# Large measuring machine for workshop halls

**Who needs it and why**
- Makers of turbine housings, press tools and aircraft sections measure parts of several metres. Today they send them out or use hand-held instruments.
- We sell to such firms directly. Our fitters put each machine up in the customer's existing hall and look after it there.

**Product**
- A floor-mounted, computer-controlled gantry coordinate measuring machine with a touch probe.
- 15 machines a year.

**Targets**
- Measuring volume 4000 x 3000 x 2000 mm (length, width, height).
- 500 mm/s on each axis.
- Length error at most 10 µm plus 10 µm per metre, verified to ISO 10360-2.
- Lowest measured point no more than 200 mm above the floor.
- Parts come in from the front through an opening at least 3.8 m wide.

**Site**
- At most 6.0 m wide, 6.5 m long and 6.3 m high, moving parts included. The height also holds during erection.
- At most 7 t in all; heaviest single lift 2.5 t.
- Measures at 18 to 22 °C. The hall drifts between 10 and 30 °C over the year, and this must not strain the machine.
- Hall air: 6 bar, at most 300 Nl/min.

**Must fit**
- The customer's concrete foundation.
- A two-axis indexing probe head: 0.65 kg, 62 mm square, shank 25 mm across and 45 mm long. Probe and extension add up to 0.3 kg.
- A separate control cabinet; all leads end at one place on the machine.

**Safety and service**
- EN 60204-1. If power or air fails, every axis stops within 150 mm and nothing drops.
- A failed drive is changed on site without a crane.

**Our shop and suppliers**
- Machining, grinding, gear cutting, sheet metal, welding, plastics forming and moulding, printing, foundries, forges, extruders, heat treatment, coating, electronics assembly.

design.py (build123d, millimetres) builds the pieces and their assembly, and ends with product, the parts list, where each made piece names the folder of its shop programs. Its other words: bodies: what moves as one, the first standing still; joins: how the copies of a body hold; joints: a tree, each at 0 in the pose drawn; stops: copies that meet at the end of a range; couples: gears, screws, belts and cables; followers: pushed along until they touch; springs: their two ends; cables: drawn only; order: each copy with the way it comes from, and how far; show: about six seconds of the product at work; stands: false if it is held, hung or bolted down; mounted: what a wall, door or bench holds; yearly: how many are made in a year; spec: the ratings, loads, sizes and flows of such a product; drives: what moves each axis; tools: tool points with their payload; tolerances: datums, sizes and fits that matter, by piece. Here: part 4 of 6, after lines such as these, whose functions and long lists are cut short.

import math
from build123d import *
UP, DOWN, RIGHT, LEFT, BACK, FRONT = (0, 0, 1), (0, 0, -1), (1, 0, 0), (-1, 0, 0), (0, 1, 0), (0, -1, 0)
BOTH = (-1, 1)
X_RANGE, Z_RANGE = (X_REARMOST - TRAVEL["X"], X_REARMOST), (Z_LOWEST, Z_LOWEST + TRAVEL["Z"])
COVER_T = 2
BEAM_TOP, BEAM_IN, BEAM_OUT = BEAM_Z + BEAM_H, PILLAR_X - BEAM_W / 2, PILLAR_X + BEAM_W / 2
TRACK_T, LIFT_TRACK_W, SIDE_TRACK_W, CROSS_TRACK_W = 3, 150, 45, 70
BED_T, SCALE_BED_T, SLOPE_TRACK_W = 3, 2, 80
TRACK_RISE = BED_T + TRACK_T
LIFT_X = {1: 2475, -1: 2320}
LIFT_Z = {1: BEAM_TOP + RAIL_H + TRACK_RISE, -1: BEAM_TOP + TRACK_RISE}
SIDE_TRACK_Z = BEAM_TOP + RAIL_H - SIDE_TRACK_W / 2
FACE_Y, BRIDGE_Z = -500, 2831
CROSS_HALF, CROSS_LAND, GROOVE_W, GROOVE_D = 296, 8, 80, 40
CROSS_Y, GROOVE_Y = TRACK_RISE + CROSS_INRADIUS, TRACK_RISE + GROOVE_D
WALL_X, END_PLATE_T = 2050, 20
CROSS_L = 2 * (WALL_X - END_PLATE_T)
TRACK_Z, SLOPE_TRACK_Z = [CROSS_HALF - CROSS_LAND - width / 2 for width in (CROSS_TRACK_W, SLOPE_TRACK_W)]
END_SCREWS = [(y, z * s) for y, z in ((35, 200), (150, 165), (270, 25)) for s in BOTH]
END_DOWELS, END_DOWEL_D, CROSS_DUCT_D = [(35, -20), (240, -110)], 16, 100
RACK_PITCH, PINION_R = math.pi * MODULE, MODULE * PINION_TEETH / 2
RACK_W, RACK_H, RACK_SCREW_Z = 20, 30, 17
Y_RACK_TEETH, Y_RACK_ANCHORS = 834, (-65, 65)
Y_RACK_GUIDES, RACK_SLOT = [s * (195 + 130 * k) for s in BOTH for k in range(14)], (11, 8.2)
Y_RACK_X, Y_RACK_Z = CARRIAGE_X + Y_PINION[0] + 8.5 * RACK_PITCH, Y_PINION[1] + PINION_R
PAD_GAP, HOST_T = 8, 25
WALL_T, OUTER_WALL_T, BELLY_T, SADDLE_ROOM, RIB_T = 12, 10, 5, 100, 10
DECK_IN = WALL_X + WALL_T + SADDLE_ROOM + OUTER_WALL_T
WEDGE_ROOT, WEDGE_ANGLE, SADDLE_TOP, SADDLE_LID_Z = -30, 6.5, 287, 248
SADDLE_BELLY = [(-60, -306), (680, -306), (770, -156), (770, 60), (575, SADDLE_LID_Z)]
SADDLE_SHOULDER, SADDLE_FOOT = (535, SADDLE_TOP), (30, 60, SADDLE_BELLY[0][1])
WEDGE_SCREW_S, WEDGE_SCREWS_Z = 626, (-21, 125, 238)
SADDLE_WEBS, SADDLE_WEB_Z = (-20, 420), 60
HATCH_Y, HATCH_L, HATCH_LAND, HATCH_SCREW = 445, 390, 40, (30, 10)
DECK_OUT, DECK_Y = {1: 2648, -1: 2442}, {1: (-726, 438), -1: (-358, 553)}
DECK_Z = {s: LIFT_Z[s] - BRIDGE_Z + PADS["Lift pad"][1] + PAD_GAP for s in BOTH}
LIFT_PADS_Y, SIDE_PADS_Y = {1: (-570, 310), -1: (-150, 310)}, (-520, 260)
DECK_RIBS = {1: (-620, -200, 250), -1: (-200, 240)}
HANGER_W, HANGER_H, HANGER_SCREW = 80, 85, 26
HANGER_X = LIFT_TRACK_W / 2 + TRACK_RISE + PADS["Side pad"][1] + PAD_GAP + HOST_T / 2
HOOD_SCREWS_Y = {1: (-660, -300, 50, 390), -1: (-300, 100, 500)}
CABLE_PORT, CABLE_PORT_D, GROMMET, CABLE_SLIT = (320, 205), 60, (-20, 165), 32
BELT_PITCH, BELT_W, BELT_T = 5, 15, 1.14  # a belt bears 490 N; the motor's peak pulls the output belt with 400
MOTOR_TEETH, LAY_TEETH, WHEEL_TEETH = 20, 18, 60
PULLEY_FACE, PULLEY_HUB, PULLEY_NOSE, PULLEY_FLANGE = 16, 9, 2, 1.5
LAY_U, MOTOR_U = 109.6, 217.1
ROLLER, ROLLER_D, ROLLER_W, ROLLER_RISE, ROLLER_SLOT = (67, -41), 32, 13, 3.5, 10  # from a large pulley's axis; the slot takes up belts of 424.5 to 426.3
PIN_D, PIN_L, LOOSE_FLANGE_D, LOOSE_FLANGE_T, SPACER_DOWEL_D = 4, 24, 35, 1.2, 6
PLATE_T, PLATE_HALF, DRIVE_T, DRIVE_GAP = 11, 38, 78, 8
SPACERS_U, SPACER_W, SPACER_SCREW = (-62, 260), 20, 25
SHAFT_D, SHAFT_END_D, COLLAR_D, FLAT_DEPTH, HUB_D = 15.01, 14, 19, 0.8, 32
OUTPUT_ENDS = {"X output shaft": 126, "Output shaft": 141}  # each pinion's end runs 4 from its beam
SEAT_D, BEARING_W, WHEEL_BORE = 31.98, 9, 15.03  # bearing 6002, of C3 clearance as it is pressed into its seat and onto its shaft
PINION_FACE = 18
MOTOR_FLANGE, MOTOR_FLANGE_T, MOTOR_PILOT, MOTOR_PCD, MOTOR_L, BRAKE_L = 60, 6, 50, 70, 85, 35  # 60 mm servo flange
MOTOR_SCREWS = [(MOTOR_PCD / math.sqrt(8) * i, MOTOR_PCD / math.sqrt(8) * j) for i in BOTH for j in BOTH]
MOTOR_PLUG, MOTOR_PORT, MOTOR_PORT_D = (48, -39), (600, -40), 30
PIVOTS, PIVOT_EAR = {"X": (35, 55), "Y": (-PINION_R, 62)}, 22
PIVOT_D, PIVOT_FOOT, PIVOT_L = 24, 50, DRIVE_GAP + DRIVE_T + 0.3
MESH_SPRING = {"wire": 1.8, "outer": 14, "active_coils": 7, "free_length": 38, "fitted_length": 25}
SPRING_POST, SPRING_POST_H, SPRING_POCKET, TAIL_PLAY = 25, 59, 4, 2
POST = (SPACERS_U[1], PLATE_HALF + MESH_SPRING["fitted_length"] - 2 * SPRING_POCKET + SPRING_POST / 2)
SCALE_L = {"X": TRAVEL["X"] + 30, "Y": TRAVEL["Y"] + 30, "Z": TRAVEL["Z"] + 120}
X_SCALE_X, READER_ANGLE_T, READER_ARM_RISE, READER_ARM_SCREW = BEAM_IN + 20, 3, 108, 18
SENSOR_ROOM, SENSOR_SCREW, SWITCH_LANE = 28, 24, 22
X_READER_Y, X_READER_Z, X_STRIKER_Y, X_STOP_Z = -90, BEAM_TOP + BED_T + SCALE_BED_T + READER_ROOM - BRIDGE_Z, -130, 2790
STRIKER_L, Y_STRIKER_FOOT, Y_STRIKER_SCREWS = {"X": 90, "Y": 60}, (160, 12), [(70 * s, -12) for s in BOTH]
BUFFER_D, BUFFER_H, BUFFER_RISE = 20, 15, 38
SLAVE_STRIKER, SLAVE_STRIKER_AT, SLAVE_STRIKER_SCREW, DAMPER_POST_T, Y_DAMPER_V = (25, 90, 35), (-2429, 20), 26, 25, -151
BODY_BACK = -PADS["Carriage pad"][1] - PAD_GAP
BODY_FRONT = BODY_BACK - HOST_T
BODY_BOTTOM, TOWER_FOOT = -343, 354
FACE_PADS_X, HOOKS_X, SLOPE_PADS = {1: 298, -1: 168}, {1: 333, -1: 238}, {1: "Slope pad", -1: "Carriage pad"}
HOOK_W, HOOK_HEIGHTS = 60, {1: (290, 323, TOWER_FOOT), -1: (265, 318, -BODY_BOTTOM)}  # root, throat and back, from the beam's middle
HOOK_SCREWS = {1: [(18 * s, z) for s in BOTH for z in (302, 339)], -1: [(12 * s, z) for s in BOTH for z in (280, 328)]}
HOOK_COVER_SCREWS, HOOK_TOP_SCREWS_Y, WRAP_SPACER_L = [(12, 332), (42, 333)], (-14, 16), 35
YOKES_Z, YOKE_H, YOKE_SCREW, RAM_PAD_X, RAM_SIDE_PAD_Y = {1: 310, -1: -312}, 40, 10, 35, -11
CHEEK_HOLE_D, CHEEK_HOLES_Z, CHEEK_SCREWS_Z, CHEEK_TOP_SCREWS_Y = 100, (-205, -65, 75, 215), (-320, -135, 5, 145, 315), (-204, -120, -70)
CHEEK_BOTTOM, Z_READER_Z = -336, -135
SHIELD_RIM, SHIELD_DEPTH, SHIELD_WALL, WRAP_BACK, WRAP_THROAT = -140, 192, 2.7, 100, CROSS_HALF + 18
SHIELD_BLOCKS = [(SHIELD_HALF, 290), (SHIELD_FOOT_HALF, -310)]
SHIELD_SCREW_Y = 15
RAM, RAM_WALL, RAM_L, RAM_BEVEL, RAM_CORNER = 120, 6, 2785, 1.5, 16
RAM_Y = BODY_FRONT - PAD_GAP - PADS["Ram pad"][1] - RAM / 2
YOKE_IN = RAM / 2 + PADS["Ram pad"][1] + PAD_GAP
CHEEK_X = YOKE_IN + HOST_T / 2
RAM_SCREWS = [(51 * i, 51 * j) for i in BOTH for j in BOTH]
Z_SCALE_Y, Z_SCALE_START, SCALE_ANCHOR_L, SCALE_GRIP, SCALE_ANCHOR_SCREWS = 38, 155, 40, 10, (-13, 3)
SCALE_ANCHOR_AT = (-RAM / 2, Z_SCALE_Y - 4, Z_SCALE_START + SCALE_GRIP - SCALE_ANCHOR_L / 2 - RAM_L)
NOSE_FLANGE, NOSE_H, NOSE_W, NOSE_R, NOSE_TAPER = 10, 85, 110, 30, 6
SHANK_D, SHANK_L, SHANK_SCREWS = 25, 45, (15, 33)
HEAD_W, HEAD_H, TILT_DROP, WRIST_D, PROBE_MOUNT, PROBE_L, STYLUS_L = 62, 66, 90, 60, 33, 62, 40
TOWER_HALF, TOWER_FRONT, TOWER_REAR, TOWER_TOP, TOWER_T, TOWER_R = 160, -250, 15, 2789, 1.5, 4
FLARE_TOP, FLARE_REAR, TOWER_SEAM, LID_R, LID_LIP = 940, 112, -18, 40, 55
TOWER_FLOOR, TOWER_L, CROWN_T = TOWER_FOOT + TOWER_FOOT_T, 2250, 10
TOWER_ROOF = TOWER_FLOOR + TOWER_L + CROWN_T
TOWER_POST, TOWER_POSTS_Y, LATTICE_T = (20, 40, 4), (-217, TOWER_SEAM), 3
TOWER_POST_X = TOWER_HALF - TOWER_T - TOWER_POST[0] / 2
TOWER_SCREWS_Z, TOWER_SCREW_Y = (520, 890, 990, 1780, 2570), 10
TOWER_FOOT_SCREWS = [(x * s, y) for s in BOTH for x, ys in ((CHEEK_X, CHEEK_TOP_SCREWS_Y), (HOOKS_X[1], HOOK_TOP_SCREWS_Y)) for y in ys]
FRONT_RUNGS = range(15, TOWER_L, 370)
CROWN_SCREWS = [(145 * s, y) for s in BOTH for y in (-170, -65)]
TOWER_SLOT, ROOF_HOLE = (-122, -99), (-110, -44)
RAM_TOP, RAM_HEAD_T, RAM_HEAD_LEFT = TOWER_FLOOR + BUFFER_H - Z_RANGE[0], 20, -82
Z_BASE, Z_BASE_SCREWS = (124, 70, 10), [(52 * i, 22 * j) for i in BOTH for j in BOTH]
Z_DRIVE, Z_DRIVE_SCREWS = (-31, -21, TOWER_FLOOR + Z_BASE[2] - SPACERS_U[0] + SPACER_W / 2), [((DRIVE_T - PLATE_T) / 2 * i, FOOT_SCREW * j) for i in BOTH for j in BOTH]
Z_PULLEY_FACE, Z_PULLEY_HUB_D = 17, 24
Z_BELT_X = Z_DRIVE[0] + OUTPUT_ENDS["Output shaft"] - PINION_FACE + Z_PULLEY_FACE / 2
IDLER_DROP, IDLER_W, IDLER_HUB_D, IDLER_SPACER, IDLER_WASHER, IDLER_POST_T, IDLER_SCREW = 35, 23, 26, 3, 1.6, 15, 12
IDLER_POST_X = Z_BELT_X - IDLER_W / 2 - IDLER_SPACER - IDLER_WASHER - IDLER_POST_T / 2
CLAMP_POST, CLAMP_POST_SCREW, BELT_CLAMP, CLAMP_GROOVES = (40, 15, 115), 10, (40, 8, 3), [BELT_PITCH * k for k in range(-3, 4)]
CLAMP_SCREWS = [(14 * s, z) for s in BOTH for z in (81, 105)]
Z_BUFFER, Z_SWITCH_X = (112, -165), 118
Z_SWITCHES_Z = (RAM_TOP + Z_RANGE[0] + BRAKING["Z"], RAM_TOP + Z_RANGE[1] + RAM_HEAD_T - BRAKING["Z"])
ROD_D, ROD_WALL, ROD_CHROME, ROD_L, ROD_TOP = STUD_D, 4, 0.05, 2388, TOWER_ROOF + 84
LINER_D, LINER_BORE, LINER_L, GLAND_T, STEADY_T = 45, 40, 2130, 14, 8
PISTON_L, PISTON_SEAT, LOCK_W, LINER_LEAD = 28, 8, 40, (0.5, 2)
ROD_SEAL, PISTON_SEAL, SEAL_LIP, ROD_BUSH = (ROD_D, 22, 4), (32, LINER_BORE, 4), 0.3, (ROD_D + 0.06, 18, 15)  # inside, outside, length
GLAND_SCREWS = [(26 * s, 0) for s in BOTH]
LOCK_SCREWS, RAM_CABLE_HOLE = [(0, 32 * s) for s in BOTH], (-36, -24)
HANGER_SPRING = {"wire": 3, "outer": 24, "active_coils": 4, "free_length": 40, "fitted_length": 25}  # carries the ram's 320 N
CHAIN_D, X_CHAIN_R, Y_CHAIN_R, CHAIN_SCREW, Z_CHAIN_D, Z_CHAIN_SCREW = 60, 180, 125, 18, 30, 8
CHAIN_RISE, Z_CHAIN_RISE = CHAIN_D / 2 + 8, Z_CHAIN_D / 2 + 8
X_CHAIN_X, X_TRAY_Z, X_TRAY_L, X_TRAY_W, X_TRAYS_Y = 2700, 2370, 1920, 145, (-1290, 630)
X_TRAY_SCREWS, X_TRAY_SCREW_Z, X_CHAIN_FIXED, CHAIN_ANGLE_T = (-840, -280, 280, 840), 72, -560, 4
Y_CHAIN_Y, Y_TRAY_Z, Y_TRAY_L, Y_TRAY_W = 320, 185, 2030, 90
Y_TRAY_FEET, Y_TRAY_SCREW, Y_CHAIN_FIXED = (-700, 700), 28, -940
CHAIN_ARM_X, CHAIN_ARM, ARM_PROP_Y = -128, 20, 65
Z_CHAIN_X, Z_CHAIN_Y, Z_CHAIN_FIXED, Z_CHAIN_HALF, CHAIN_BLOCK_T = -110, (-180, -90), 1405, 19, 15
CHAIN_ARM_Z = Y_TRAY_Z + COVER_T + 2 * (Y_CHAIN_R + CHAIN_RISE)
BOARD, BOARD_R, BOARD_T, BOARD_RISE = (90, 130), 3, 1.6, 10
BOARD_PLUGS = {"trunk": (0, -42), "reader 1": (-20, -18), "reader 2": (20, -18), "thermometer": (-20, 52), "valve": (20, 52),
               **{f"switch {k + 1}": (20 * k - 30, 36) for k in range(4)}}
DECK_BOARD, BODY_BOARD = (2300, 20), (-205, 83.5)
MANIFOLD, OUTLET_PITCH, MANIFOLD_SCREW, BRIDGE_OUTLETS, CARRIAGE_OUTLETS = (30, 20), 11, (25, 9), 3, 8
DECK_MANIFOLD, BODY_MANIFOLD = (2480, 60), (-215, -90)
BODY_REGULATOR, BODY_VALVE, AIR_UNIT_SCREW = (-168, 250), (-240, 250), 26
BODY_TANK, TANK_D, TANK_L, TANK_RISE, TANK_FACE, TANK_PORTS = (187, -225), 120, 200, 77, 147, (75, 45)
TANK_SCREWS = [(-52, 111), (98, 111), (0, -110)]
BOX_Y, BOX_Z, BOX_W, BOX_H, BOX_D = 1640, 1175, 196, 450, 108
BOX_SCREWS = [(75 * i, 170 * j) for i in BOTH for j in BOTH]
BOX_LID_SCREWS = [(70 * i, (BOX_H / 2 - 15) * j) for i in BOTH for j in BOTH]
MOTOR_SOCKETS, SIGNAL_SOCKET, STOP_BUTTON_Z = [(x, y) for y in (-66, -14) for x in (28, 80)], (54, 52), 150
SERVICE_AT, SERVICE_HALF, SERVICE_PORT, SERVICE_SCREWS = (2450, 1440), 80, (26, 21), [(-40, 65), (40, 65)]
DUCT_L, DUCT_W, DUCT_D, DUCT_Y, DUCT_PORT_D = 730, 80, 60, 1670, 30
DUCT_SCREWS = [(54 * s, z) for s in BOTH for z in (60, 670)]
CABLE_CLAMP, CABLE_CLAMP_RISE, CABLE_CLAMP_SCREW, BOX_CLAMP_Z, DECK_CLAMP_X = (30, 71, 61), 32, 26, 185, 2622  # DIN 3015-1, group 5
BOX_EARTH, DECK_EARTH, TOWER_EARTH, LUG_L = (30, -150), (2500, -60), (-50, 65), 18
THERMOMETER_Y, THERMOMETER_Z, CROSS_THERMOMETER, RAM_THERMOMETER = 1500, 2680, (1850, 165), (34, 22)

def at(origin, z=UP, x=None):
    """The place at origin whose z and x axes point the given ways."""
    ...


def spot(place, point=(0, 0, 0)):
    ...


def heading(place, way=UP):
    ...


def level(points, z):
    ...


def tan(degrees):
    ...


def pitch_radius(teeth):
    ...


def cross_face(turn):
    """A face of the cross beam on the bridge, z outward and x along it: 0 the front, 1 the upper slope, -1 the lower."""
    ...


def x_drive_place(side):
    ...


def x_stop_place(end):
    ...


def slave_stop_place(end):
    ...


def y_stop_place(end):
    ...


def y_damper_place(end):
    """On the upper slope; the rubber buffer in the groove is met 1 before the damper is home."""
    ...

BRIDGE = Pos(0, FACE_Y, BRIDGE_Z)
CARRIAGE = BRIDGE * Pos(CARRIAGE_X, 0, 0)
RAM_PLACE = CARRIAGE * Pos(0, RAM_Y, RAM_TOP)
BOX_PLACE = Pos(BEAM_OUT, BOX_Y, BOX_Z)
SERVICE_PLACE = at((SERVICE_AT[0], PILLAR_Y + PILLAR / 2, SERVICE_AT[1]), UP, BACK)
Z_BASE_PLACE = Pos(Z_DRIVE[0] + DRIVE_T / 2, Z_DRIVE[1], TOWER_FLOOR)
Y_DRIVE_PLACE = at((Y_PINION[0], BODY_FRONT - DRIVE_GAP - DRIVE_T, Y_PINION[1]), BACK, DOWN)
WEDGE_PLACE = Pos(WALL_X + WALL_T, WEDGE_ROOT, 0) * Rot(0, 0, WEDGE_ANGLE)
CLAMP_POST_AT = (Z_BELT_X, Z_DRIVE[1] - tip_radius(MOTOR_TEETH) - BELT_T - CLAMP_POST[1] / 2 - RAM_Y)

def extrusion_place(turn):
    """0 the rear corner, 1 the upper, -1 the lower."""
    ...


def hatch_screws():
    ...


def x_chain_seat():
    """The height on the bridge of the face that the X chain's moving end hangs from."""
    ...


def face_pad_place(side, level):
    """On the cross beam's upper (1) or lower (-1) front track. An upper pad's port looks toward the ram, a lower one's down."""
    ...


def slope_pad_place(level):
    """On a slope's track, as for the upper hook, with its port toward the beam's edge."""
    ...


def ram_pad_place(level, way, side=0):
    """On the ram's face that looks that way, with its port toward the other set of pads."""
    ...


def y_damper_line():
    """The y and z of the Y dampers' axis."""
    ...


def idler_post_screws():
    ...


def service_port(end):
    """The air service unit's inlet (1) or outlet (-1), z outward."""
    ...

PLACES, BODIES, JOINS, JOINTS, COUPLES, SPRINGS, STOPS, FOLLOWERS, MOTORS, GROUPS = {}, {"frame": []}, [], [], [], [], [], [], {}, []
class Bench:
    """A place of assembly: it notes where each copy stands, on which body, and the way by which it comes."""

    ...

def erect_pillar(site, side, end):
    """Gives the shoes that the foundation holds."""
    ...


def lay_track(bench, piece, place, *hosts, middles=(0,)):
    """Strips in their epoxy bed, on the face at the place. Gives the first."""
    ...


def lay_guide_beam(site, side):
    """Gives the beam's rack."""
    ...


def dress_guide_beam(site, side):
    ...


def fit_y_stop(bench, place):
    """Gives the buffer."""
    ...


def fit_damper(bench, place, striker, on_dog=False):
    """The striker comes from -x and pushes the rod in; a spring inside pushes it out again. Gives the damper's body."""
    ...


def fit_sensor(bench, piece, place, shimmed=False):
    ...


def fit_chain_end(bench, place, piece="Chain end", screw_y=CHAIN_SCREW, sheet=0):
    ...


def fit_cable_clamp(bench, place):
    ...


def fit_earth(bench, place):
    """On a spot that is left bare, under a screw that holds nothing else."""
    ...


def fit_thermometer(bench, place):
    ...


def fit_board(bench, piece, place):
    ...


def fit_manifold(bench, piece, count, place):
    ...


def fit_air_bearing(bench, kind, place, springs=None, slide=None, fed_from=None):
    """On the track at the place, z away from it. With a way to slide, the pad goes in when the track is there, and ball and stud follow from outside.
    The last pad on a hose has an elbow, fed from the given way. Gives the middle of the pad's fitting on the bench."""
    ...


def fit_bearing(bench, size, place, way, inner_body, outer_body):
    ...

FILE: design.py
def fit_wheel(bench, piece, place, shaft):
    """Pinned to its shaft; the Z pulley with the flanges that are bonded to it."""
    flanges = [(0, DOWN), (Z_PULLEY_FACE, UP)] if piece == "Z pulley" else []
    seat = bench.aside("pulley", place) if flanges else bench.within(place)
    wheel = seat.put(piece, travel=130)
    for z, way in flanges:
        seat.put("Z pulley flange", at((0, 0, PULLEY_HUB + z), way), glue=wheel)
    if flanges:
        bench.fit(seat, heading(place), 130)
    bench.put("Spring pin", place * at((0, -PIN_L / 2, PULLEY_HUB / 2), BACK), travel=50, press=[wheel, shaft])
    return wheel


def fit_roller(bench, body, place):
    """On a plate's inner face, clamped in its slot from outside. Gives the ring that the belt runs on."""
    seat = bench.within(place)
    stud = seat.put("Roller stud")
    seat.put("Button screw M8x20", at((0, 0, -PLATE_T), DOWN))
    inner, outer = fit_bearing(seat, 3002, Pos(0, 0, ROLLER_RISE), UP, bench.body, body)
    JOINS.append([inner, stud, "press"])
    JOINTS.append({"name": body, "type": "hinge", "on": bench.body, "moves": body, "at": spot(seat.frame, (0, 0, ROLLER_RISE + ROLLER_W / 2)), "axis": heading(bench.frame)})
    return outer


def build_drive(bench, name, place, plug):
    """Gives the drive's group and the wheel on its output shaft."""
    plates, servo, last_wheel = (("Z motor plate", "Z output plate"), "Z servo", "Z pulley") if name == "Z" else (("Motor plate", "Output plate"), "Servo", "Pinion")
    spindle = "X output shaft" if name[0] == "X" else "Output shaft"
    drive = bench.aside("drive", place)
    output, lay, rotor = f"{name} output", f"{name} lay shaft", f"{name} rotor"
    upright = drive.frame.inverse() * at(spot(drive.frame), heading(drive.frame), UP)
    ties = [(u, s * SPACER_SCREW) for u in SPACERS_U for s in BOTH]
    shafts = {output: drive.aside("output shaft", upright, output), lay: drive.aside("lay shaft", Pos(LAY_U, 0, 0), lay)}
    journals = {output: shafts[output].put(spindle), lay: shafts[lay].put("Lay shaft")}
    slow = fit_wheel(shafts[output], "Large pulley", Pos(0, 0, DRIVE_T / 2 + 1), journals[output])
    small = fit_wheel(shafts[lay], "Lay pulley", Pos(0, 0, DRIVE_T / 2 + 1), journals[lay])
    large = fit_wheel(shafts[lay], "Large pulley", at((0, 0, DRIVE_T / 2 - 1), DOWN, RIGHT), journals[lay])
    lid = drive.aside("drive lid")
    for side, piece, z, seat_z, dowel_z, inward in ((drive, plates[0], 0, PLATE_T - BEARING_W, 1, UP), (lid, plates[1], DRIVE_T - PLATE_T, DRIVE_T - PLATE_T, DRIVE_T - 21, DOWN)):
        plate = side.put(piece, Pos(0, 0, z))
        for u in SPACERS_U:
            side.put("Dowel 6x20", Pos(u, 0, dowel_z), inward, press=plate)
        for body, u in ((output, 0), (lay, LAY_U)):
            inner, outer = fit_bearing(side, 6002, Pos(u, 0, seat_z), inward, body, drive.body)
            JOINS.extend([[outer, plate, "press"], [inner, journals[body], "press"]])
    rollers = [fit_roller(drive, f"{rotor} roller", Pos(LAY_U + ROLLER[0], ROLLER[1], PLATE_T)), fit_roller(lid, f"{output} roller", at((*ROLLER, DRIVE_T - PLATE_T), DOWN))]
    for u in SPACERS_U:
        drive.put("Drive spacer", Pos(u, 0, PLATE_T))
    drive.several("Cap screw M5x20", level(ties, 0), DOWN)
    for shaft in shafts.values():
        drive.fit(shaft)
    # No belt has the slack to pass a flange: the motor's pulley is pushed into its belt, and the lay flange follows the output belt
    reach = 1 + PULLEY_HUB + PULLEY_FACE / 2
    first = drive.belt("Motor belt", Pos(LAY_U, 0, DRIVE_T / 2 - reach))
    motor = drive.aside("motor", at((MOTOR_U, 0, 0), UP, (plug, 0, 0)))
    MOTORS[name] = [motor.copy(f"{servo} case", Location()), motor.copy(f"{servo} rotor", Location(), rotor)]
    motor.bring(MOTORS[name], UP, 100)
    hub = motor.within(Pos(0, 0, PLATE_T + PULLEY_NOSE - PULLEY_HUB), rotor)
    fast = hub.put("Small pulley")
    hub.put("Set screw M4x10", at((SHAFT_END_D / 2 - FLAT_DEPTH + 10, 0, PULLEY_HUB / 2), RIGHT))
    drive.fit(motor, DOWN)
    drive.several("Cap screw M5x16", [(MOTOR_U + u, v, -MOTOR_FLANGE_T) for u, v in MOTOR_SCREWS], DOWN, 150)
    second = drive.belt("Output belt", Pos(0, 0, DRIVE_T / 2 + reach))
    drive.within(body=lay).put("Lay flange", Pos(LAY_U, 0, DRIVE_T / 2 + reach + PULLEY_FACE / 2), glue=small)
    drive.fit(lid)
    drive.several("Cap screw M5x20", level(ties, DRIVE_T), UP)
    last = fit_wheel(drive.within(upright, output), last_wheel, Pos(0, 0, OUTPUT_ENDS[spindle] - PINION_FACE - PULLEY_HUB), journals[output])
    for body, u in ((output, 0), (lay, LAY_U), (rotor, MOTOR_U)):
        JOINTS.append({"name": body, "type": "hinge", "on": drive.body, "moves": body, "at": spot(drive.frame, (u, 0, PLATE_T)), "axis": heading(drive.frame)})
    COUPLES.append({"follows": lay, "drive": output, "ratio": WHEEL_TEETH / LAY_TEETH, "between": [small, slow], "belt": second})
    COUPLES.append({"follows": rotor, "drive": lay, "ratio": WHEEL_TEETH / MOTOR_TEETH, "between": [fast, large], "belt": first})
    for shaft, body, roller, wheel, belt in zip((rotor, output), (lay, output), rollers, (large, slow), (first, second)):
        COUPLES.append({"follows": f"{shaft} roller", "drive": body, "ratio": -2 * pitch_radius(WHEEL_TEETH) / (ROLLER_D + BELT_T), "between": [roller, wheel], "belt": belt, "crossed": True})
    return drive, last


def fit_rack_drive(bench, name, place, host, hand, joint, travel_way, rack_copy):
    """The drive swings on a sleeve, and a spring at its tail presses the pinion up into the rack.
    host: the face that carries it, in the drive's coordinates; hand: the side of that face's y on which pivot and spring lie."""
    seat = bench.within(place * host)
    pivot, post = [(u, hand * v) for u, v in (PIVOTS[joint], POST)]
    first = len(COUPLES)
    drive, pinion = build_drive(bench, name, place, hand)
    seat.put("Pivot sleeve", Pos(*pivot, 0))
    seat.fit(drive, UP, 250)
    seat.put("Pivot washer", Pos(*pivot, PIVOT_L))
    seat.put("Hex screw M10x100", Pos(*pivot, PIVOT_L + 2.5))
    coil_place = at((post[0], hand * (PLATE_HALF - SPRING_POCKET), DRIVE_GAP + DRIVE_T / 2), (0, hand, 0))
    spring = seat.put("Mesh spring", coil_place, travel=10)
    seat.put("Spring post", at((*post, 0), UP, (0, -hand, 0)), (0, hand, 0), 22)
    seat.put("Hex screw M8x70", Pos(*post, SPRING_POST_H))
    ends = [[bench.body, spot(seat.frame * coil_place, (0, 0, z))] for z in (0, MESH_SPRING["fitted_length"])]
    SPRINGS.append({"copy": spring, "from": ends[0], "to": ends[1]})
    sense = Vector(travel_way).cross(Vector(UP)).dot(Vector(heading(drive.frame)))
    COUPLES.insert(first, {"follows": f"{name} output", "drive": joint, "ratio": sense * math.degrees(1 / PINION_R), "between": [pinion, rack_copy]})


def build_saddle(bridge, side):
    """The weldment alone."""
    kind, outward = "Master" if side > 0 else "Slave", (side, 0, 0)
    middle = side * (WALL_X + WALL_T + SADDLE_ROOM / 2)
    saddle = bridge.aside("saddle")
    inner = saddle.put(f"{kind} inner wall", Pos(side * (WALL_X + WALL_T / 2), 0, 0))
    band = saddle.put(f"{kind} belly", Pos(middle, 0, 0), outward, weld=inner)
    rear = saddle.put("Rear belly", Pos(middle, 0, 0), outward, weld=inner)
    for s, half in zip(BOTH, (band, rear)):
        saddle.put("Hatch land", at((middle, HATCH_Y + s * HATCH_L / 2, SADDLE_BELLY[0][1] + BELLY_T), UP, (s, 0, 0)), outward, weld=half)
    lid = saddle.put(f"{kind} lid", Pos(middle, 0, SADDLE_LID_Z), outward, weld=inner)
    for y in SADDLE_WEBS:
        saddle.put("Saddle web", Pos(middle, y, SADDLE_WEB_Z), outward, weld=[inner, lid])
    outer = saddle.put(f"{kind} outer wall", Pos(side * (DECK_IN - OUTER_WALL_T / 2), 0, 0), outward, weld=[band, rear, lid])
    plate = saddle.put(f"{kind} deck", Pos(side * DECK_IN, 0, DECK_Z[side]), outward, weld=outer)
    for y in DECK_RIBS[side]:
        saddle.put("Deck rib", at((side * DECK_IN, y, DECK_Z[side] + HOST_T), UP, outward), weld=[plate, outer])
    if side > 0:
        saddle.put("Wedge post", Pos(WALL_X + WALL_T, WEDGE_ROOT, 0), LEFT, weld=outer)
        wedge = saddle.within(WEDGE_PLACE)
        wedge.put("Wedge plate", way=LEFT, weld=[lid, band])
        wedge.several("Sunk screw M6x25", [(-WALL_T, -WEDGE_SCREW_S, z) for z in WEDGE_SCREWS_Z], LEFT)
    return saddle


def build_bridge(site, racks):
    """Gives the Y rack, the Y buffers, and the pads' tees for each hose."""
    bridge, tees = site.aside("bridge", BRIDGE, "bridge"), {}
    rear = bridge.put("Rear extrusion", extrusion_place(0))
    upper = bridge.put("Upper extrusion", extrusion_place(1), heading(extrusion_place(1), BACK), weld=rear)
    lower = bridge.put("Lower extrusion", extrusion_place(-1), heading(extrusion_place(-1), BACK), weld=[rear, upper])
    plates = {s: bridge.put("End plate", Pos(s * (WALL_X - END_PLATE_T / 2), 0, 0), (s, 0, 0), weld=[rear, upper, lower]) for s in BOTH}
    trays = [bridge.within(Pos(s * Y_TRAY_L / 2, Y_CHAIN_Y, Y_TRAY_Z)) for s in BOTH]
    for tray in trays:
        for x in Y_TRAY_FEET:
            tray.put("Tray foot", Pos(x, 0, 0), weld=rear)
    for piece, turn, v, corner in (("Cross track", 0, TRACK_Z, upper), ("Cross track", 0, -TRACK_Z, lower), ("Slope track", 1, -SLOPE_TRACK_Z, upper), ("Cross track", -1, TRACK_Z, lower)):
        lay_track(bridge, piece, cross_face(turn) * Pos(0, v, 0), corner, middles=[s * CROSS_L / 4 for s in BOTH])
    groove = cross_face(0) * Pos(0, 0, -GROOVE_D)
    bridge.put("Y scale", groove * Pos(0, 0, BED_T + SCALE_BED_T), glue=lay_track(bridge, "Y scale bed", groove, upper, lower))
    y_rack = bridge.put("Y rack", Pos(Y_RACK_X, TRACK_RISE, Y_RACK_Z), FRONT)
    for piece, xs, y in (("Sunk screw M6x30", Y_RACK_ANCHORS, TRACK_RISE - RACK_W), ("Rack guide", Y_RACK_GUIDES, TRACK_RISE)):
        bridge.several(piece, [(Y_RACK_X + x, y, Y_RACK_Z + RACK_SCREW_Z) for x in xs], FRONT)
    buffers = [fit_y_stop(bridge, y_stop_place(end)) for end in BOTH]
    for end in BOTH:
        fit_damper(bridge, y_damper_place(end), "Damper post-1")
    fit_thermometer(bridge, cross_face(1) * Pos(*CROSS_THERMOMETER))
    for tray in trays:
        tray.put("Y tray")
        tray.several("Button screw M4x10", [(x, s * Y_TRAY_SCREW, COVER_T) for x in Y_TRAY_FEET for s in BOTH], UP)
    fit_chain_end(trays[1], Pos(Y_CHAIN_FIXED, 0, COVER_T), sheet=COVER_T)
    for side in (1, -1):
        outward = (side, 0, 0)
        bridge.fit(build_saddle(bridge, side), outward)
        bridge.several("Cap screw M12x30", [(side * (WALL_X + WALL_T), y, z) for y, z in END_SCREWS], outward, 140)
        for y, z in END_DOWELS:  # their holes are reamed through the drive's window once the saddle is set square
            bridge.put("Dowel 16x30", at((side * (WALL_X - 18), y, z), outward), travel=150, press=plates[side])
        room = bridge.within(Pos(side * (WALL_X + WALL_T + SADDLE_ROOM / 2), 0, 0))
        room.put("Saddle foot", at(SADDLE_FOOT, DOWN))
        room.put("Nut M6", Pos(SADDLE_FOOT) * Pos(0, 0, BELLY_T), travel=30)
        fit_rack_drive(bridge, "X right" if side > 0 else "X left", x_drive_place(side), Pos(0, 0, -DRIVE_GAP), side, "X", BACK, racks[side])
        hatch = room.within(at((0, HATCH_Y, SADDLE_BELLY[0][1]), UP, outward))
        hatch.put("Belly hatch", way=DOWN)
        hatch.several("Sunk screw M5x12", hatch_screws(), DOWN)
    for s in BOTH:
        for y in SIDE_PADS_Y:
            hanger = bridge.aside("hanger")
            hanger.put("Pad hanger", at((LIFT_X[1] + s * HANGER_X, y, DECK_Z[1]), UP, (s, 0, 0)))
            place = at((LIFT_X[1] + s * (LIFT_TRACK_W / 2 + TRACK_RISE), y, SIDE_TRACK_Z - BRIDGE_Z), (s, 0, 0), (0, s, 0))
            fed_from = BACK if s > 0 and y == SIDE_PADS_Y[0] else None
            tees.setdefault("outer" if s > 0 else "inner", []).append(fit_air_bearing(hanger, "Side pad", place, "Triple disc springs" if s > 0 else None, fed_from=fed_from))
            bridge.fit(hanger, DOWN)
            bridge.several("Cap screw M8x40", [(LIFT_X[1] + s * HANGER_X, y + k * HANGER_SCREW, DECK_Z[1] + HOST_T) for k in BOTH], UP)
    striker = bridge.aside("striker", Pos(0, X_STRIKER_Y, 0))
    striker.put("X striker", Pos(BEAM_OUT + BUFFER_RISE, 0, DECK_Z[1]))
    for s in BOTH:
        fit_sensor(striker, "Limit switch", at((BEAM_OUT + SENSOR_ROOM, 0, X_STOP_Z - BRIDGE_Z + s * SWITCH_LANE), LEFT, BACK))
    striker.put("Chain angle", Pos(DECK_OUT[1], 0, x_chain_seat()), RIGHT)
    striker.several("Button screw M5x12", [(DECK_OUT[1] + CHAIN_ANGLE_T, s * CHAIN_SCREW, x_chain_seat() + 28) for s in BOTH], RIGHT)
    fit_chain_end(striker, at((X_CHAIN_X, 0, x_chain_seat()), DOWN, BACK))
    bridge.fit(striker, DOWN)
    bridge.several("Cap screw M8x40", [(BEAM_OUT + BUFFER_RISE, X_STRIKER_Y + k * HANGER_SCREW, DECK_Z[1] + HOST_T) for k in BOTH], UP)
    bridge.put("Slave striker", Pos(*SLAVE_STRIKER_AT, DECK_Z[-1]), DOWN)
    bridge.several("Cap screw M8x40", [(SLAVE_STRIKER_AT[0], SLAVE_STRIKER_AT[1] + k * SLAVE_STRIKER_SCREW, DECK_Z[-1] + HOST_T) for k in BOTH], UP)
    fit_board(bridge, "Saddle board", Pos(*DECK_BOARD, DECK_Z[1] + HOST_T))
    fit_manifold(bridge, "Bridge manifold", BRIDGE_OUTLETS, Pos(*DECK_MANIFOLD, DECK_Z[1] + HOST_T))
    fit_cable_clamp(bridge, Pos(DECK_CLAMP_X, GROMMET[0], DECK_Z[1] + HOST_T))
    fit_earth(bridge, Pos(*DECK_EARTH, DECK_Z[1] + HOST_T))
    # It is lowered ahead of the racks, run back 5 low, and lifted into mesh by the lift pads' studs
    site.fit(bridge, path=[[0, 0, -5], [0, -1550, 0], [0, 0, 900]])
    fitted = site.within(BRIDGE, "bridge")
    for side in BOTH:
        for y, way in zip(LIFT_PADS_Y[side], (FRONT, BACK)):
            place = at((side * LIFT_X[side], y, LIFT_Z[side] - BRIDGE_Z), UP, (0, side, 0))
            tees.setdefault("inner" if side > 0 else "left", []).append(fit_air_bearing(fitted, "Lift pad", place, slide=way, fed_from=BACK if way == FRONT else None))
        wall = fitted.within(at((side * DECK_IN, X_READER_Y, X_READER_Z), UP, (side, 0, 0)))
        arm = wall.aside("reader")
        arm.put("Reader arm")
        fit_sensor(arm, "Scale reader", at((X_SCALE_X - DECK_IN, 0, 0), DOWN, BACK))
        wall.fit(arm, UP, 300)
        wall.several("Button screw M5x12", [(READER_ANGLE_T, s * READER_ARM_SCREW, READER_ARM_RISE) for s in BOTH], RIGHT)
    return y_rack, buffers, tees


def on_body(point):
    return at((point[0], BODY_FRONT, point[1]), FRONT, RIGHT)


def build_carriage(site, y_rack):
    """Gives the pads' tees for each hose."""
    fitted, tees = site.within(CARRIAGE, "carriage"), {}
    body = fitted.aside("carriage")
    body.put("Carriage body")
    for k in BOTH:
        tees[k, BACK] = [fit_air_bearing(body, "Ram pad", ram_pad_place(k, BACK, s), fed_from=RIGHT if s < 0 else None) for s in BOTH]
        for s in BOTH:
            tees[k, s] = [fit_air_bearing(body, "Carriage pad", face_pad_place(s, k))]
    left = body.aside("cheek")
    left.put("Left cheek")
    for k in BOTH:
        tees[k, LEFT] = fit_air_bearing(left, "Ram side pad", ram_pad_place(k, LEFT))
    fit_sensor(left, "Scale reader", at((-YOKE_IN, RAM_Y + Z_SCALE_Y, Z_READER_Z), RIGHT, UP), shimmed=True)
    body.fit(left, FRONT, 200)
    body.put("Right cheek", way=FRONT)
    body.several("Cap screw M8x40", [(s * CHEEK_X, BODY_BACK, z) for s in BOTH for z in CHEEK_SCREWS_Z], BACK)
    striker = body.within(at((0, GROOVE_Y - SENSOR_ROOM, 0), BACK, RIGHT))
    striker.put("Y striker")
    body.several("Cap screw M5x35", [(x, BODY_FRONT, z) for x, z in Y_STRIKER_SCREWS], FRONT)
    for lane, piece in ((-1, "Limit switch"), (0, "Scale reader"), (1, "Limit switch")):
        fit_sensor(striker, piece, Pos(0, lane * SWITCH_LANE, 0), shimmed=lane == 0)
    fitted.fit(body, FRONT, 200)
    for k, piece, springs in ((1, "Upper hook", None), (-1, "Carriage hook", "Double disc springs")):
        for s in BOTH:
            place = at((s * HOOKS_X[k], 0, 0), (0, 0, k), (k, 0, 0))
            hook = fitted.aside("hook")
            hook.put(piece, place)
            tees[k, s].append(fit_air_bearing(hook, SLOPE_PADS[k], place * slope_pad_place(k), springs, fed_from=(-s, 0, 0)))
            if k > 0:
                hook.several("Wrap spacer", [(s * (HOOKS_X[k] + HOOK_W / 2), y, z) for y, z in HOOK_COVER_SCREWS], (s, 0, 0))
            fitted.fit(hook, (0, 0, k), 150)
            fitted.within(place).several("Cap screw M8x40", [(x, BODY_FRONT, z) for x, z in HOOK_SCREWS[k]], FRONT)
    fit_rack_drive(fitted, "Y", Y_DRIVE_PLACE, at((0, 0, DRIVE_T + DRIVE_GAP), DOWN, RIGHT), 1, "Y", RIGHT, y_rack)
    fit_board(fitted, "Carriage board", on_body(BODY_BOARD))
    fit_manifold(fitted, "Carriage manifold", CARRIAGE_OUTLETS, on_body(BODY_MANIFOLD))
    for piece, point in (("Balance regulator", BODY_REGULATOR), ("Brake valve", BODY_VALVE)):
        unit = fitted.within(on_body(point))
        unit.put(piece)
        unit.several("Cap screw M5x16", [(s * AIR_UNIT_SCREW, 0, 6) for s in BOTH], UP)
    return tees


def build_tower(site):
    """Gives the Z drive's pulley and the lower buffer."""
    fitted = site.within(CARRIAGE, "carriage")
    tower, inside = fitted.aside("tower"), TOWER_POST_X - TOWER_POST[0] / 2
    foot = tower.put("Tower foot", Pos(0, 0, TOWER_FOOT))
    posts = {(s, k): tower.put("Tower post", at((s * TOWER_POST_X, y, TOWER_FLOOR), UP, (s, 0, 0)), weld=foot) for s in BOTH for k, y in zip(BOTH, TOWER_POSTS_Y)}
    sides = {s: tower.put("Side lattice", at((s * (inside - LATTICE_T / 2), sum(TOWER_POSTS_Y) / 2, TOWER_FLOOR), UP, BACK), FRONT, 300, weld=[posts[s, k] for k in BOTH])
             for s in BOTH}
    back = tower.put("Face lattice", at((0, TOWER_POSTS_Y[1] + (TOWER_POST[1] + LATTICE_T) / 2, TOWER_FLOOR), UP, LEFT), BACK, weld=[posts[s, 1] for s in BOTH])
    tower.put("Tower crown", Pos(0, 0, TOWER_ROOF - CROWN_T), weld=list(posts.values()))
    prop = tower.put("Arm prop", Pos(CHAIN_ARM_X, ARM_PROP_Y, TOWER_FLOOR), weld=foot)
    tower.put("Chain arm", Pos(CHAIN_ARM_X, Y_CHAIN_Y, CHAIN_ARM_Z), BACK, weld=[back, prop])
    tower.put("Damper post", at((0, y_damper_line()[0], TOWER_FOOT), DOWN, RIGHT), weld=foot)
    chain_seat = (Z_CHAIN_X, Z_CHAIN_Y[1] + Z_CHAIN_RISE, Z_CHAIN_FIXED)
    tower.put("Chain block", Pos(chain_seat), RIGHT, weld=sides[-1])
    buffer = tower.put("Buffer", Pos(*Z_BUFFER, TOWER_FLOOR))
    fit_chain_end(tower, at(chain_seat, FRONT, UP), "Z chain end", Z_CHAIN_SCREW)
    drive, wheel = build_drive(tower, "Z", at(Z_DRIVE, RIGHT, UP), -1)
    base = drive.within(at(Z_DRIVE, RIGHT, UP).inverse() * Z_BASE_PLACE)
    base.put("Z drive base", way=DOWN)
    base.several("Sunk screw M5x20", level(Z_DRIVE_SCREWS, 0), DOWN)
    tower.fit(drive, BACK, 500)
    tower.steps.append({"put": [tower.copy("Cap screw M6x20", Z_BASE_PLACE * Pos(p)) for p in level(Z_BASE_SCREWS, Z_BASE[2])], "path": [[0, 0, 30], [0, 500, 0]]})
    fit_earth(tower, at((*TOWER_EARTH, TOWER_FLOOR), UP, LEFT))
    fitted.fit(tower, UP, 200)
    fitted.several("Cap screw M8x35", level(TOWER_FOOT_SCREWS, TOWER_FLOOR), UP)
    return wheel, buffer


def build_ram(site):
    """The ram with its cylinder goes into the open front of carriage and tower, clear of the left pads, and needs no room overhead. Gives the belt's post."""
    ram = site.aside("ram", RAM_PLACE, "ram")
    tube = ram.put("Ram")
    ram.put("Z scale", at((-RAM / 2, Z_SCALE_Y, Z_SCALE_START + SCALE_L["Z"] / 2 - RAM_L), LEFT, UP), glue=tube)
    cylinder = ram.aside("cylinder")
    gland = cylinder.put("Cylinder gland")
    cylinder.put("Rod bush", Pos(0, 0, -GLAND_T - 16), DOWN, press=gland)
    cylinder.put("Rod seal", Pos(0, 0, -0.5 - ROD_SEAL[2] / 2))
    cylinder.put("Ram head")
    cylinder.several("Cap screw M5x30", level(GLAND_SCREWS, RAM_HEAD_T), UP)
    cylinder.put("Rod lock", Pos(0, 0, RAM_HEAD_T))
    cylinder.several("Cap screw M5x16", level(LOCK_SCREWS, RAM_HEAD_T + 7), UP)
    post = cylinder.put("Clamp post", Pos(*CLAMP_POST_AT, RAM_HEAD_T))
    cylinder.several("Cap screw M6x35", [(CLAMP_POST_AT[0] + s * CLAMP_POST_SCREW, CLAMP_POST_AT[1] - 2, 0) for s in BOTH], DOWN)
    fit_thermometer(cylinder, Pos(*RAM_THERMOMETER, RAM_HEAD_T))
    fit_chain_end(cylinder, at((Z_CHAIN_X, Z_CHAIN_Y[0] - Z_CHAIN_RISE - RAM_Y, RAM_HEAD_T / 2), BACK, UP), "Z chain end", Z_CHAIN_SCREW)
    rod = cylinder.within(Pos(0, 0, ROD_TOP - ROD_L - RAM_TOP), "carriage")
    shaft = rod.put("Balance rod", travel=1200)
    piston = rod.aside("piston", Pos(0, 0, PISTON_SEAT))
    piston.put("Piston", glue=shaft)
    piston.put("Piston seal", Pos(0, 0, -PISTON_L / 2))
    rod.fit(piston, DOWN)
    rod.put("Cap screw M10x35", at((0, 0, PISTON_SEAT - PISTON_L), DOWN))
    liner = cylinder.put("Cylinder liner", at((0, 0, -GLAND_T), DOWN), travel=1100, glue=gland)
    cylinder.put("Liner steady", Pos(0, 0, -LINER_L), DOWN, glue=liner)
    ram.fit(cylinder, UP, LINER_L + 100)
    ram.several("Cap screw M6x35", level(RAM_SCREWS, RAM_HEAD_T), UP)
    site.fit(ram, path=[[2, 0, 0], [0, -3000, 0]])
    return post


def close_carriage(site, tees):
    """The ram's sprung pads come last, and the tower's front."""
    fitted = site.within(CARRIAGE, "carriage")
    for k, z in YOKES_Z.items():
        tees[k, RIGHT] = fit_air_bearing(fitted, "Ram side pad", ram_pad_place(k, RIGHT), "Double disc springs", slide=FRONT)
        yoke = fitted.aside("yoke")
        yoke.put("Ram yoke", Pos(0, RAM_Y, z))
        tees[k, FRONT] = [fit_air_bearing(yoke, "Ram pad", ram_pad_place(k, FRONT, s), "Disc springs") for s in BOTH]
        fitted.fit(yoke, FRONT)
        fitted.several("Cap screw M8x40", [(i * CHEEK_X, RAM_Y - YOKE_IN - HOST_T, z + j * YOKE_SCREW) for i in BOTH for j in BOTH], FRONT)
    inside = TOWER_POSTS_Y[0] - TOWER_POST[1] / 2
    front = fitted.aside("tower front")
    front.put("Front lattice", Pos(0, inside - LATTICE_T / 2, TOWER_FLOOR))
    for z in Z_SWITCHES_Z:
        fit_sensor(front, "Limit switch", at((Z_SWITCH_X, inside, z), BACK, UP))
    fitted.fit(front, FRONT)
    fitted.several("Button screw M4x10", [(s * TOWER_POST_X, inside - LATTICE_T, TOWER_FLOOR + z) for s in BOTH for z in FRONT_RUNGS], FRONT)
    tank = fitted.within(on_body(BODY_TANK))  # it stands before the lower pads' studs, so it follows them
    tank.put("Air tank", travel=200)
    tank.several("Cap screw M5x16", level(TANK_SCREWS, 6), UP, 160)

def close_tower(site):
    """Roof, rod hanger, idler and belt. Gives the idler, the belt and the upper buffer."""
    fitted = site.within(CARRIAGE, "carriage")
    hanger = fitted.within(Pos(0, RAM_Y, TOWER_ROOF))
    for piece, z in (("Lock nut", -19), ("Spring seat", -11), ("Damping ring", -8)):
        hanger.put(piece, Pos(0, 0, z), travel=120)
    roof = fitted.aside("roof", Pos(0, 0, TOWER_ROOF))
    roof.put("Tower roof")
    end = RAM_TOP + Z_RANGE[1] + RAM_HEAD_T + BUFFER_H - TOWER_ROOF
    roof.put("Buffer post", Pos(*Z_BUFFER, end), DOWN)
    buffer = roof.put("Buffer", at((*Z_BUFFER, end), DOWN))
    roof.put("Idler post", Pos(IDLER_POST_X, Z_DRIVE[1], 0), DOWN)
    roof.several("Cap screw M6x20", level([Z_BUFFER, *idler_post_screws()], CROWN_T), UP)
    axle = roof.within(at((Z_BELT_X, Z_DRIVE[1], -IDLER_DROP), RIGHT))
    wheel = axle.aside("idler")
    turning = wheel.within(body="Z idler")
    idler = turning.put("Idler")
    for s in BOTH:
        turning.put("Idler flange", at((0, 0, s * Z_PULLEY_FACE / 2), (0, 0, s)), glue=idler)
    for z, way, spacer in ((-IDLER_W / 2, DOWN, "Idler sleeve"), (IDLER_W / 2 - 7, UP, "Idler spacer")):
        JOINS.append([fit_bearing(wheel, 608, Pos(0, 0, z), way, "carriage", "Z idler")[1], idler, "press"])
        wheel.put(spacer, Pos(0, 0, z + 7))
    near, far = [IDLER_POST_X - Z_BELT_X + s * IDLER_POST_T / 2 for s in (1, -1)]
    wheel.put("Cap screw M8x55", Pos(0, 0, IDLER_W / 2 + IDLER_SPACER))
    wheel.put("Idler spacer", Pos(0, 0, near + IDLER_WASHER), DOWN)
    wheel.put("Washer M8", Pos(0, 0, near), DOWN)
    axle.fit(wheel)
    axle.put("Washer M8", at((0, 0, far), DOWN))
    axle.put("Nut M8", at((0, 0, far - IDLER_WASHER), DOWN))
    roof.put("Cap screw M4x30", at((IDLER_POST_X, Z_DRIVE[1], -IDLER_DROP - 4 - 30), DOWN))
    JOINTS.append({"name": "Z idler", "type": "hinge", "on": "carriage", "moves": "Z idler", "at": spot(axle.frame), "axis": RIGHT})
    fitted.fit(roof, UP, 350)
    fitted.several("Cap screw M6x20", level(CROWN_SCREWS, TOWER_ROOF + CROWN_T), UP)
    z = CROWN_T
    for piece, height in (("Damping ring", 8), ("Spring seat", 3), ("Hanger spring", HANGER_SPRING["fitted_length"]), ("Spring seat", 3), ("Lock nut", 8), ("Lock nut", 8)):
        name = hanger.put(piece, Pos(0, 0, z))
        if piece == "Hanger spring":
            SPRINGS.append({"copy": name, "from": ["carriage", spot(hanger.frame, (0, 0, z))], "to": ["carriage", spot(hanger.frame, (0, 0, z + height))]})
        z += height
    hanger.put("Rod fitting", Pos(0, 0, ROD_TOP - TOWER_ROOF))
    belt = fitted.belt("Z belt", at((Z_BELT_X, *Z_DRIVE[1:]), RIGHT, UP))
    post = site.within(RAM_PLACE * Pos(CLAMP_POST_AT[0], CLAMP_POST_AT[1] + CLAMP_POST[1] / 2, RAM_HEAD_T), "ram")
    post.put("Belt clamp", at((0, 0, sum(z for _, z in CLAMP_SCREWS) / len(CLAMP_SCREWS)), BACK, RIGHT), travel=10)
    post.several("Cap screw M4x20", [(x, BELT_CLAMP[1], z) for x, z in CLAMP_SCREWS], BACK, 22)
    return idler, belt, buffer


def fit_probe(site):
    ram = site.within(RAM_PLACE, "ram")
    anchor = ram.within(at(SCALE_ANCHOR_AT, LEFT, UP))
    anchor.put("Scale anchor", glue="Z scale-1")
    anchor.several("Cap screw M3x16", [(x, 0, 11) for x in SCALE_ANCHOR_SCREWS], UP)
    ram.put("Ram nose", Pos(0, 0, -RAM_L), DOWN)
    ram.several("Cap screw M6x20", level(RAM_SCREWS, -RAM_L - NOSE_FLANGE), DOWN, 120)
    mount = ram.within(Pos(0, 0, -RAM_L - NOSE_H))
    wrist = Pos(0, 0, -TILT_DROP)
    mount.bring([mount.copy("Head body", Location()), mount.copy("Head swivel", wrist, "swivel"), mount.copy("Head wrist", wrist, "wrist")], DOWN, 100)
    mount.several("Set screw M8x30", [(0, SHANK_D / 2 - 1.5 + 30, z) for z in SHANK_SCREWS], BACK)
    probe = mount.within(wrist * Pos(0, 0, -PROBE_MOUNT), "wrist")
    probe.put("Touch probe", way=DOWN)
    probe.put("Stylus", Pos(0, 0, -PROBE_L), DOWN)


def fit_services(site):
    trays = [site.within(Pos(BEAM_OUT, y, X_TRAY_Z)) for y in X_TRAYS_Y]
    for tray in trays:
        tray.put("X tray", way=RIGHT)
        tray.several("Button screw M5x12", [(COVER_T, y, X_TRAY_SCREW_Z) for y in X_TRAY_SCREWS], RIGHT)
    fit_chain_end(trays[1], at((X_CHAIN_X - BEAM_OUT, X_CHAIN_FIXED, COVER_T), UP, BACK), sheet=COVER_T)
    fit_thermometer(site, at((BEAM_OUT, THERMOMETER_Y, THERMOMETER_Z), RIGHT, BACK))
    box = site.within(BOX_PLACE)
    shell = box.put("Service box", way=RIGHT)
    for y, z in BOX_LID_SCREWS:
        box.put("Clinch nut", at((BOX_D - COVER_T, y, z), LEFT), travel=20, press=shell)
    box.several("Button screw M5x12", [(COVER_T, y, z) for y, z in BOX_SCREWS], RIGHT, 130)
    fit_cable_clamp(box, at((COVER_T, DUCT_Y - BOX_Y, BOX_CLAMP_Z), RIGHT, UP))
    fit_earth(box, at((COVER_T, *BOX_EARTH), RIGHT, UP))
    for piece, nut, points in (("Power socket", "Panel nut M25", MOTOR_SOCKETS), ("Signal socket", "Panel nut M32", [SIGNAL_SOCKET])):
        box.several(piece, level(points, -BOX_H / 2), DOWN)
        box.several(nut, level(points, COVER_T - BOX_H / 2), UP, 40)
    lid = box.aside("service lid")
    lid.put("Service lid")
    lid.put("Stop button", at((BOX_D + COVER_T, 0, STOP_BUTTON_Z), RIGHT))
    lid.put("Panel nut M22", at((BOX_D, 0, STOP_BUTTON_Z), LEFT))
    box.fit(lid, RIGHT, 150)
    box.several("Button screw M4x8", [(BOX_D + COVER_T, y, z) for y, z in BOX_LID_SCREWS], RIGHT)
    duct = site.within(at((BEAM_OUT, DUCT_Y, BOX_Z + BOX_H / 2), UP, FRONT))
    duct.put("Cable duct", way=BACK)
    duct.several("Button screw M5x12", [(x, COVER_T, z) for x, z in DUCT_SCREWS], BACK)
    air = site.within(SERVICE_PLACE)  # in the open behind the pillar, where a hand reaches valve and bowls, and clear of all terminals
    filters = air.aside("air unit")
    filters.put("Air service unit")
    filters.put("Air inlet", service_port(1))
    filters.put("Air branch", service_port(-1))
    air.fit(filters, RIGHT)
    air.several("Cap screw M5x12", [(3, y, z) for y, z in SERVICE_SCREWS], RIGHT, 130)


def fit_covers(site):
    bridge, carriage = site.within(BRIDGE, "bridge"), site.within(CARRIAGE, "carriage")
    for side, kind in ((1, "Master"), (-1, "Slave")):
        cover = bridge.aside("hood", Pos(side * DECK_IN, 0, DECK_Z[side]))
        band = cover.put(f"{kind} hood")
        for s, y in zip(BOTH, DECK_Y[side]):
            cover.put(f"{kind} hood cheek", Pos(0, y + s * (COVER_T / 2 + 1), 0), (0, s, 0), weld=band)
        bridge.fit(cover, UP, 300)
        bridge.several("Button screw M4x10", [(side * (DECK_OUT[side] + COVER_T), y, DECK_Z[side] + HOST_T / 2) for y in HOOD_SCREWS_Y[side]], (side, 0, 0))
    bridge.put("Grommet", at((DECK_OUT[1] + COVER_T, *GROMMET), RIGHT))
    tower = carriage.within(Pos(0, 0, TOWER_FLOOR))
    front = tower.aside("tower cover")
    shell = front.put("Tower cover")
    front.put("Tower lid", Pos(0, 0, TOWER_TOP - TOWER_FLOOR), weld=shell)
    tower.fit(front, FRONT, 400)
    tower.put("Tower back", way=BACK)
    tower.put("Tower flare", way=BACK, travel=450)
    rows = [(y, z) for y in (TOWER_SEAM - TOWER_SCREW_Y, TOWER_POSTS_Y[0] + TOWER_SCREW_Y) for z in TOWER_SCREWS_Z[:1] + TOWER_SCREWS_Z[3:]]
    rows += [(TOWER_SEAM + TOWER_SCREW_Y, z) for z in TOWER_SCREWS_Z]
    fit_chain_end(carriage, at((CHAIN_ARM_X, Y_CHAIN_Y, CHAIN_ARM_Z), DOWN, RIGHT))
    for s in BOTH:
        outward = (s, 0, 0)
        carriage.several("Button screw M4x8", [(s * TOWER_HALF, y, z) for y, z in rows], outward)
        half = carriage.aside("wrap")
        band = half.put("Right wrap" if s > 0 else "Left wrap")
        for piece in ("Upper wrap back", "Lower wrap back"):
            half.put(piece, at((0, WRAP_BACK - COVER_T / 2, 0), UP, outward), BACK, weld=band)
        carriage.fit(half, path=[[420 * s, 0, 0], [0, -1200, 0], [0, 0, 900]])
        carriage.several("Button screw M4x10", [(s * x, y, k * z) for k, (x, _) in zip((1, -1), SHIELD_BLOCKS) for y, z in HOOK_COVER_SCREWS], outward)
    shield = carriage.aside("shield", Pos(0, SHIELD_RIM, 0))
    shell = shield.put("Shield")
    for s in BOTH:
        for x, z in SHIELD_BLOCKS:
            shield.put("Shield block", at((s * x, 0, z), (0, 0, s), (s, 0, 0)), BACK, glue=shell)
    carriage.fit(shield, FRONT, 300)
    for s in BOTH:
        carriage.several("Tapping screw", [(s * x, SHIELD_RIM + SHIELD_SCREW_Y, z) for x, z in SHIELD_BLOCKS], (s, 0, 0))


SITE = Bench("site", "frame")
SHOES = [shoe for side in BOTH for end in BOTH for shoe in erect_pillar(SITE, side, end)]
X_RACKS = {side: lay_guide_beam(SITE, side) for side in (1, -1)}
Y_RACK, Y_BUFFERS, BRIDGE_TEES = build_bridge(SITE, X_RACKS)
X_DAMPERS = {"X striker-1": [fit_damper(SITE, x_stop_place(end), "X striker-1", on_dog=True) for end in BOTH],
             "Slave striker-1": [fit_damper(SITE, slave_stop_place(end), "Slave striker-1") for end in BOTH]}
CARRIAGE_TEES = build_carriage(SITE, Y_RACK)
Z_PULLEY, LOWER_BUFFER = build_tower(SITE)
BELT_POST = build_ram(SITE)
close_carriage(SITE, CARRIAGE_TEES)
Z_IDLER, Z_BELT, UPPER_BUFFER = close_tower(SITE)
fit_probe(SITE)
dress_guide_beam(SITE, 1)
dress_guide_beam(SITE, -1)
fit_services(SITE)
fit_covers(SITE)


# ---------------------------------------------------------------- cables, hoses and their chains

CABLES, BUNDLE_PITCH, BEND_DIAMETERS = [], 8.5, 3.3
ORIGINS = {"frame": Location(), "box": BOX_PLACE, "bridge": BRIDGE, "carriage": CARRIAGE, "ram": RAM_PLACE}
MOTOR_CABLE, SIGNAL_CABLE, HEAD_CABLE, EARTH_WIRE = (7, "grey plastic"), (8, "grey plastic"), (5, "black plastic"), (3, "green plastic")
READER_LEAD, LEAD, MAIN_HOSE, HOSE = (4, "black plastic"), (3, "black plastic"), (8, "blue plastic"), (4, "blue plastic")


def on(body, *points):
    """Corners (x, y, z) or (x, y, z, radius) of a cable's way, counted from the body's origin."""
    return [("frame" if body == "box" else body, Vector(spot(ORIGINS[body], p[:3])), sum(p[3:])) for p in points]


def lane(way, i, j):
    """The way of one cable in a bundle that starts upward."""
    points = [p for _, p, _ in way]
    legs = [(b - a).normalized() for a, b in zip(points, points[1:])]
    line = [points[0] + Vector(i, j, 0) * BUNDLE_PITCH]
    for corner, before, after in zip(points[1:], legs, [*legs[1:], legs[-1]]):
        line.append(line[-1] + before * ((corner - line[-1]).dot(before + after) / before.dot(before + after)))
    return [(body, p, radius) for (body, _, radius), p in zip(way, line)]


def lay(kind, way):
    """A cable along the way, with its corners rounded."""
    d, finish = kind
    legs = [b[1] - a[1] for a, b in zip(way, way[1:])]
    rooms = [leg.length / (1 if k in (0, len(legs) - 1) else 2) - 0.5 for k, leg in enumerate(legs)]
    through = [(*way[0][:2], legs[0])]
    for k, (body, corner, radius) in enumerate(way[1:-1]):
        before, after = legs[k].normalized(), legs[k + 1].normalized()
        reach = min(max((radius or BEND_DIAMETERS * d) * tan(before.get_angle(after) / 2), d), rooms[k], rooms[k + 1])
        through += [(body, corner - before * reach, before), (body, corner + after * reach, after)]
    through.append((*way[-1][:2], legs[-1]))
    CABLES.append({"d": d, "finish": finish, "through": [[body, tuple(p), tuple(leg.normalized())] for body, p, leg in through]})


def chain_ways():
    """The three cable chains, from the fixed to the moving end. Each is half its stroke and a loop long, and its loop rolls at half speed;
    it is drawn as one strand, with the loop where it lies at the stroke's end"""
    x_low, y_low = X_TRAY_Z + COVER_T + CHAIN_RISE, Y_TRAY_Z + COVER_T + CHAIN_RISE
    x_high, y_high = x_low + 2 * X_CHAIN_R, y_low + 2 * Y_CHAIN_R
    x = on("frame", (X_CHAIN_X, X_TRAYS_Y[1] + X_CHAIN_FIXED, x_low), *[(X_CHAIN_X, -2260, z, X_CHAIN_R) for z in (x_low, x_high)])
    y = on("bridge", (Y_TRAY_L / 2 + Y_CHAIN_FIXED, Y_CHAIN_Y, y_low), *[(-1850, Y_CHAIN_Y, z, Y_CHAIN_R) for z in (y_low, y_high)])
    z = on("carriage", (Z_CHAIN_X, Z_CHAIN_Y[1], Z_CHAIN_FIXED), *[(Z_CHAIN_X, y, 2580, (Z_CHAIN_Y[1] - Z_CHAIN_Y[0]) / 2) for y in Z_CHAIN_Y[::-1]])
    return (x + on("bridge", (X_CHAIN_X, X_STRIKER_Y, x_high - BRIDGE_Z)), y + on("carriage", (CHAIN_ARM_X, Y_CHAIN_Y, y_high)),
            z + on("ram", (Z_CHAIN_X, Z_CHAIN_Y[0] - RAM_Y, RAM_HEAD_T / 2)))


def to_board(body, plug, rise=35):
    """The last leg, straight down into one of a junction board's plugs."""
    place = Pos(*DECK_BOARD, DECK_Z[1] + HOST_T) if body == "bridge" else on_body(BODY_BOARD)
    return on(body, *[spot(place, (*BOARD_PLUGS[plug], BOARD_RISE + BOARD_T + z)) for z in (rise, 2)])


def to_motor(body, place, plug=1):
    return on(body, *[spot(place, (MOTOR_U, plug * (MOTOR_PLUG[0] + v), MOTOR_PLUG[1])) for v in (25, 0)])


def down_slot(k, top, bottom):
    """Through one of the eight places in the tower foot's slot."""
    x, y = TOWER_SLOT[0] - 6 + 12 * (k // 4), TOWER_SLOT[1] - 15 + 10 * (k % 4)
    return on("carriage", (x, y, top), (x, y, bottom))


def through_cross_beam(k):
    """From the right saddle's port to the inside of the left saddle."""
    room, y = WALL_X + WALL_T + SADDLE_ROOM / 2, CROSS_Y + 12 * k
    return on("bridge", (room, y, 110), (room, y, 0), (-room, y, 0))


def from_socket(socket, x=0, y=0):
    return on("box", *[(socket[0] + x, socket[1] + y, z - BOX_H / 2) for z in (24, 50)])
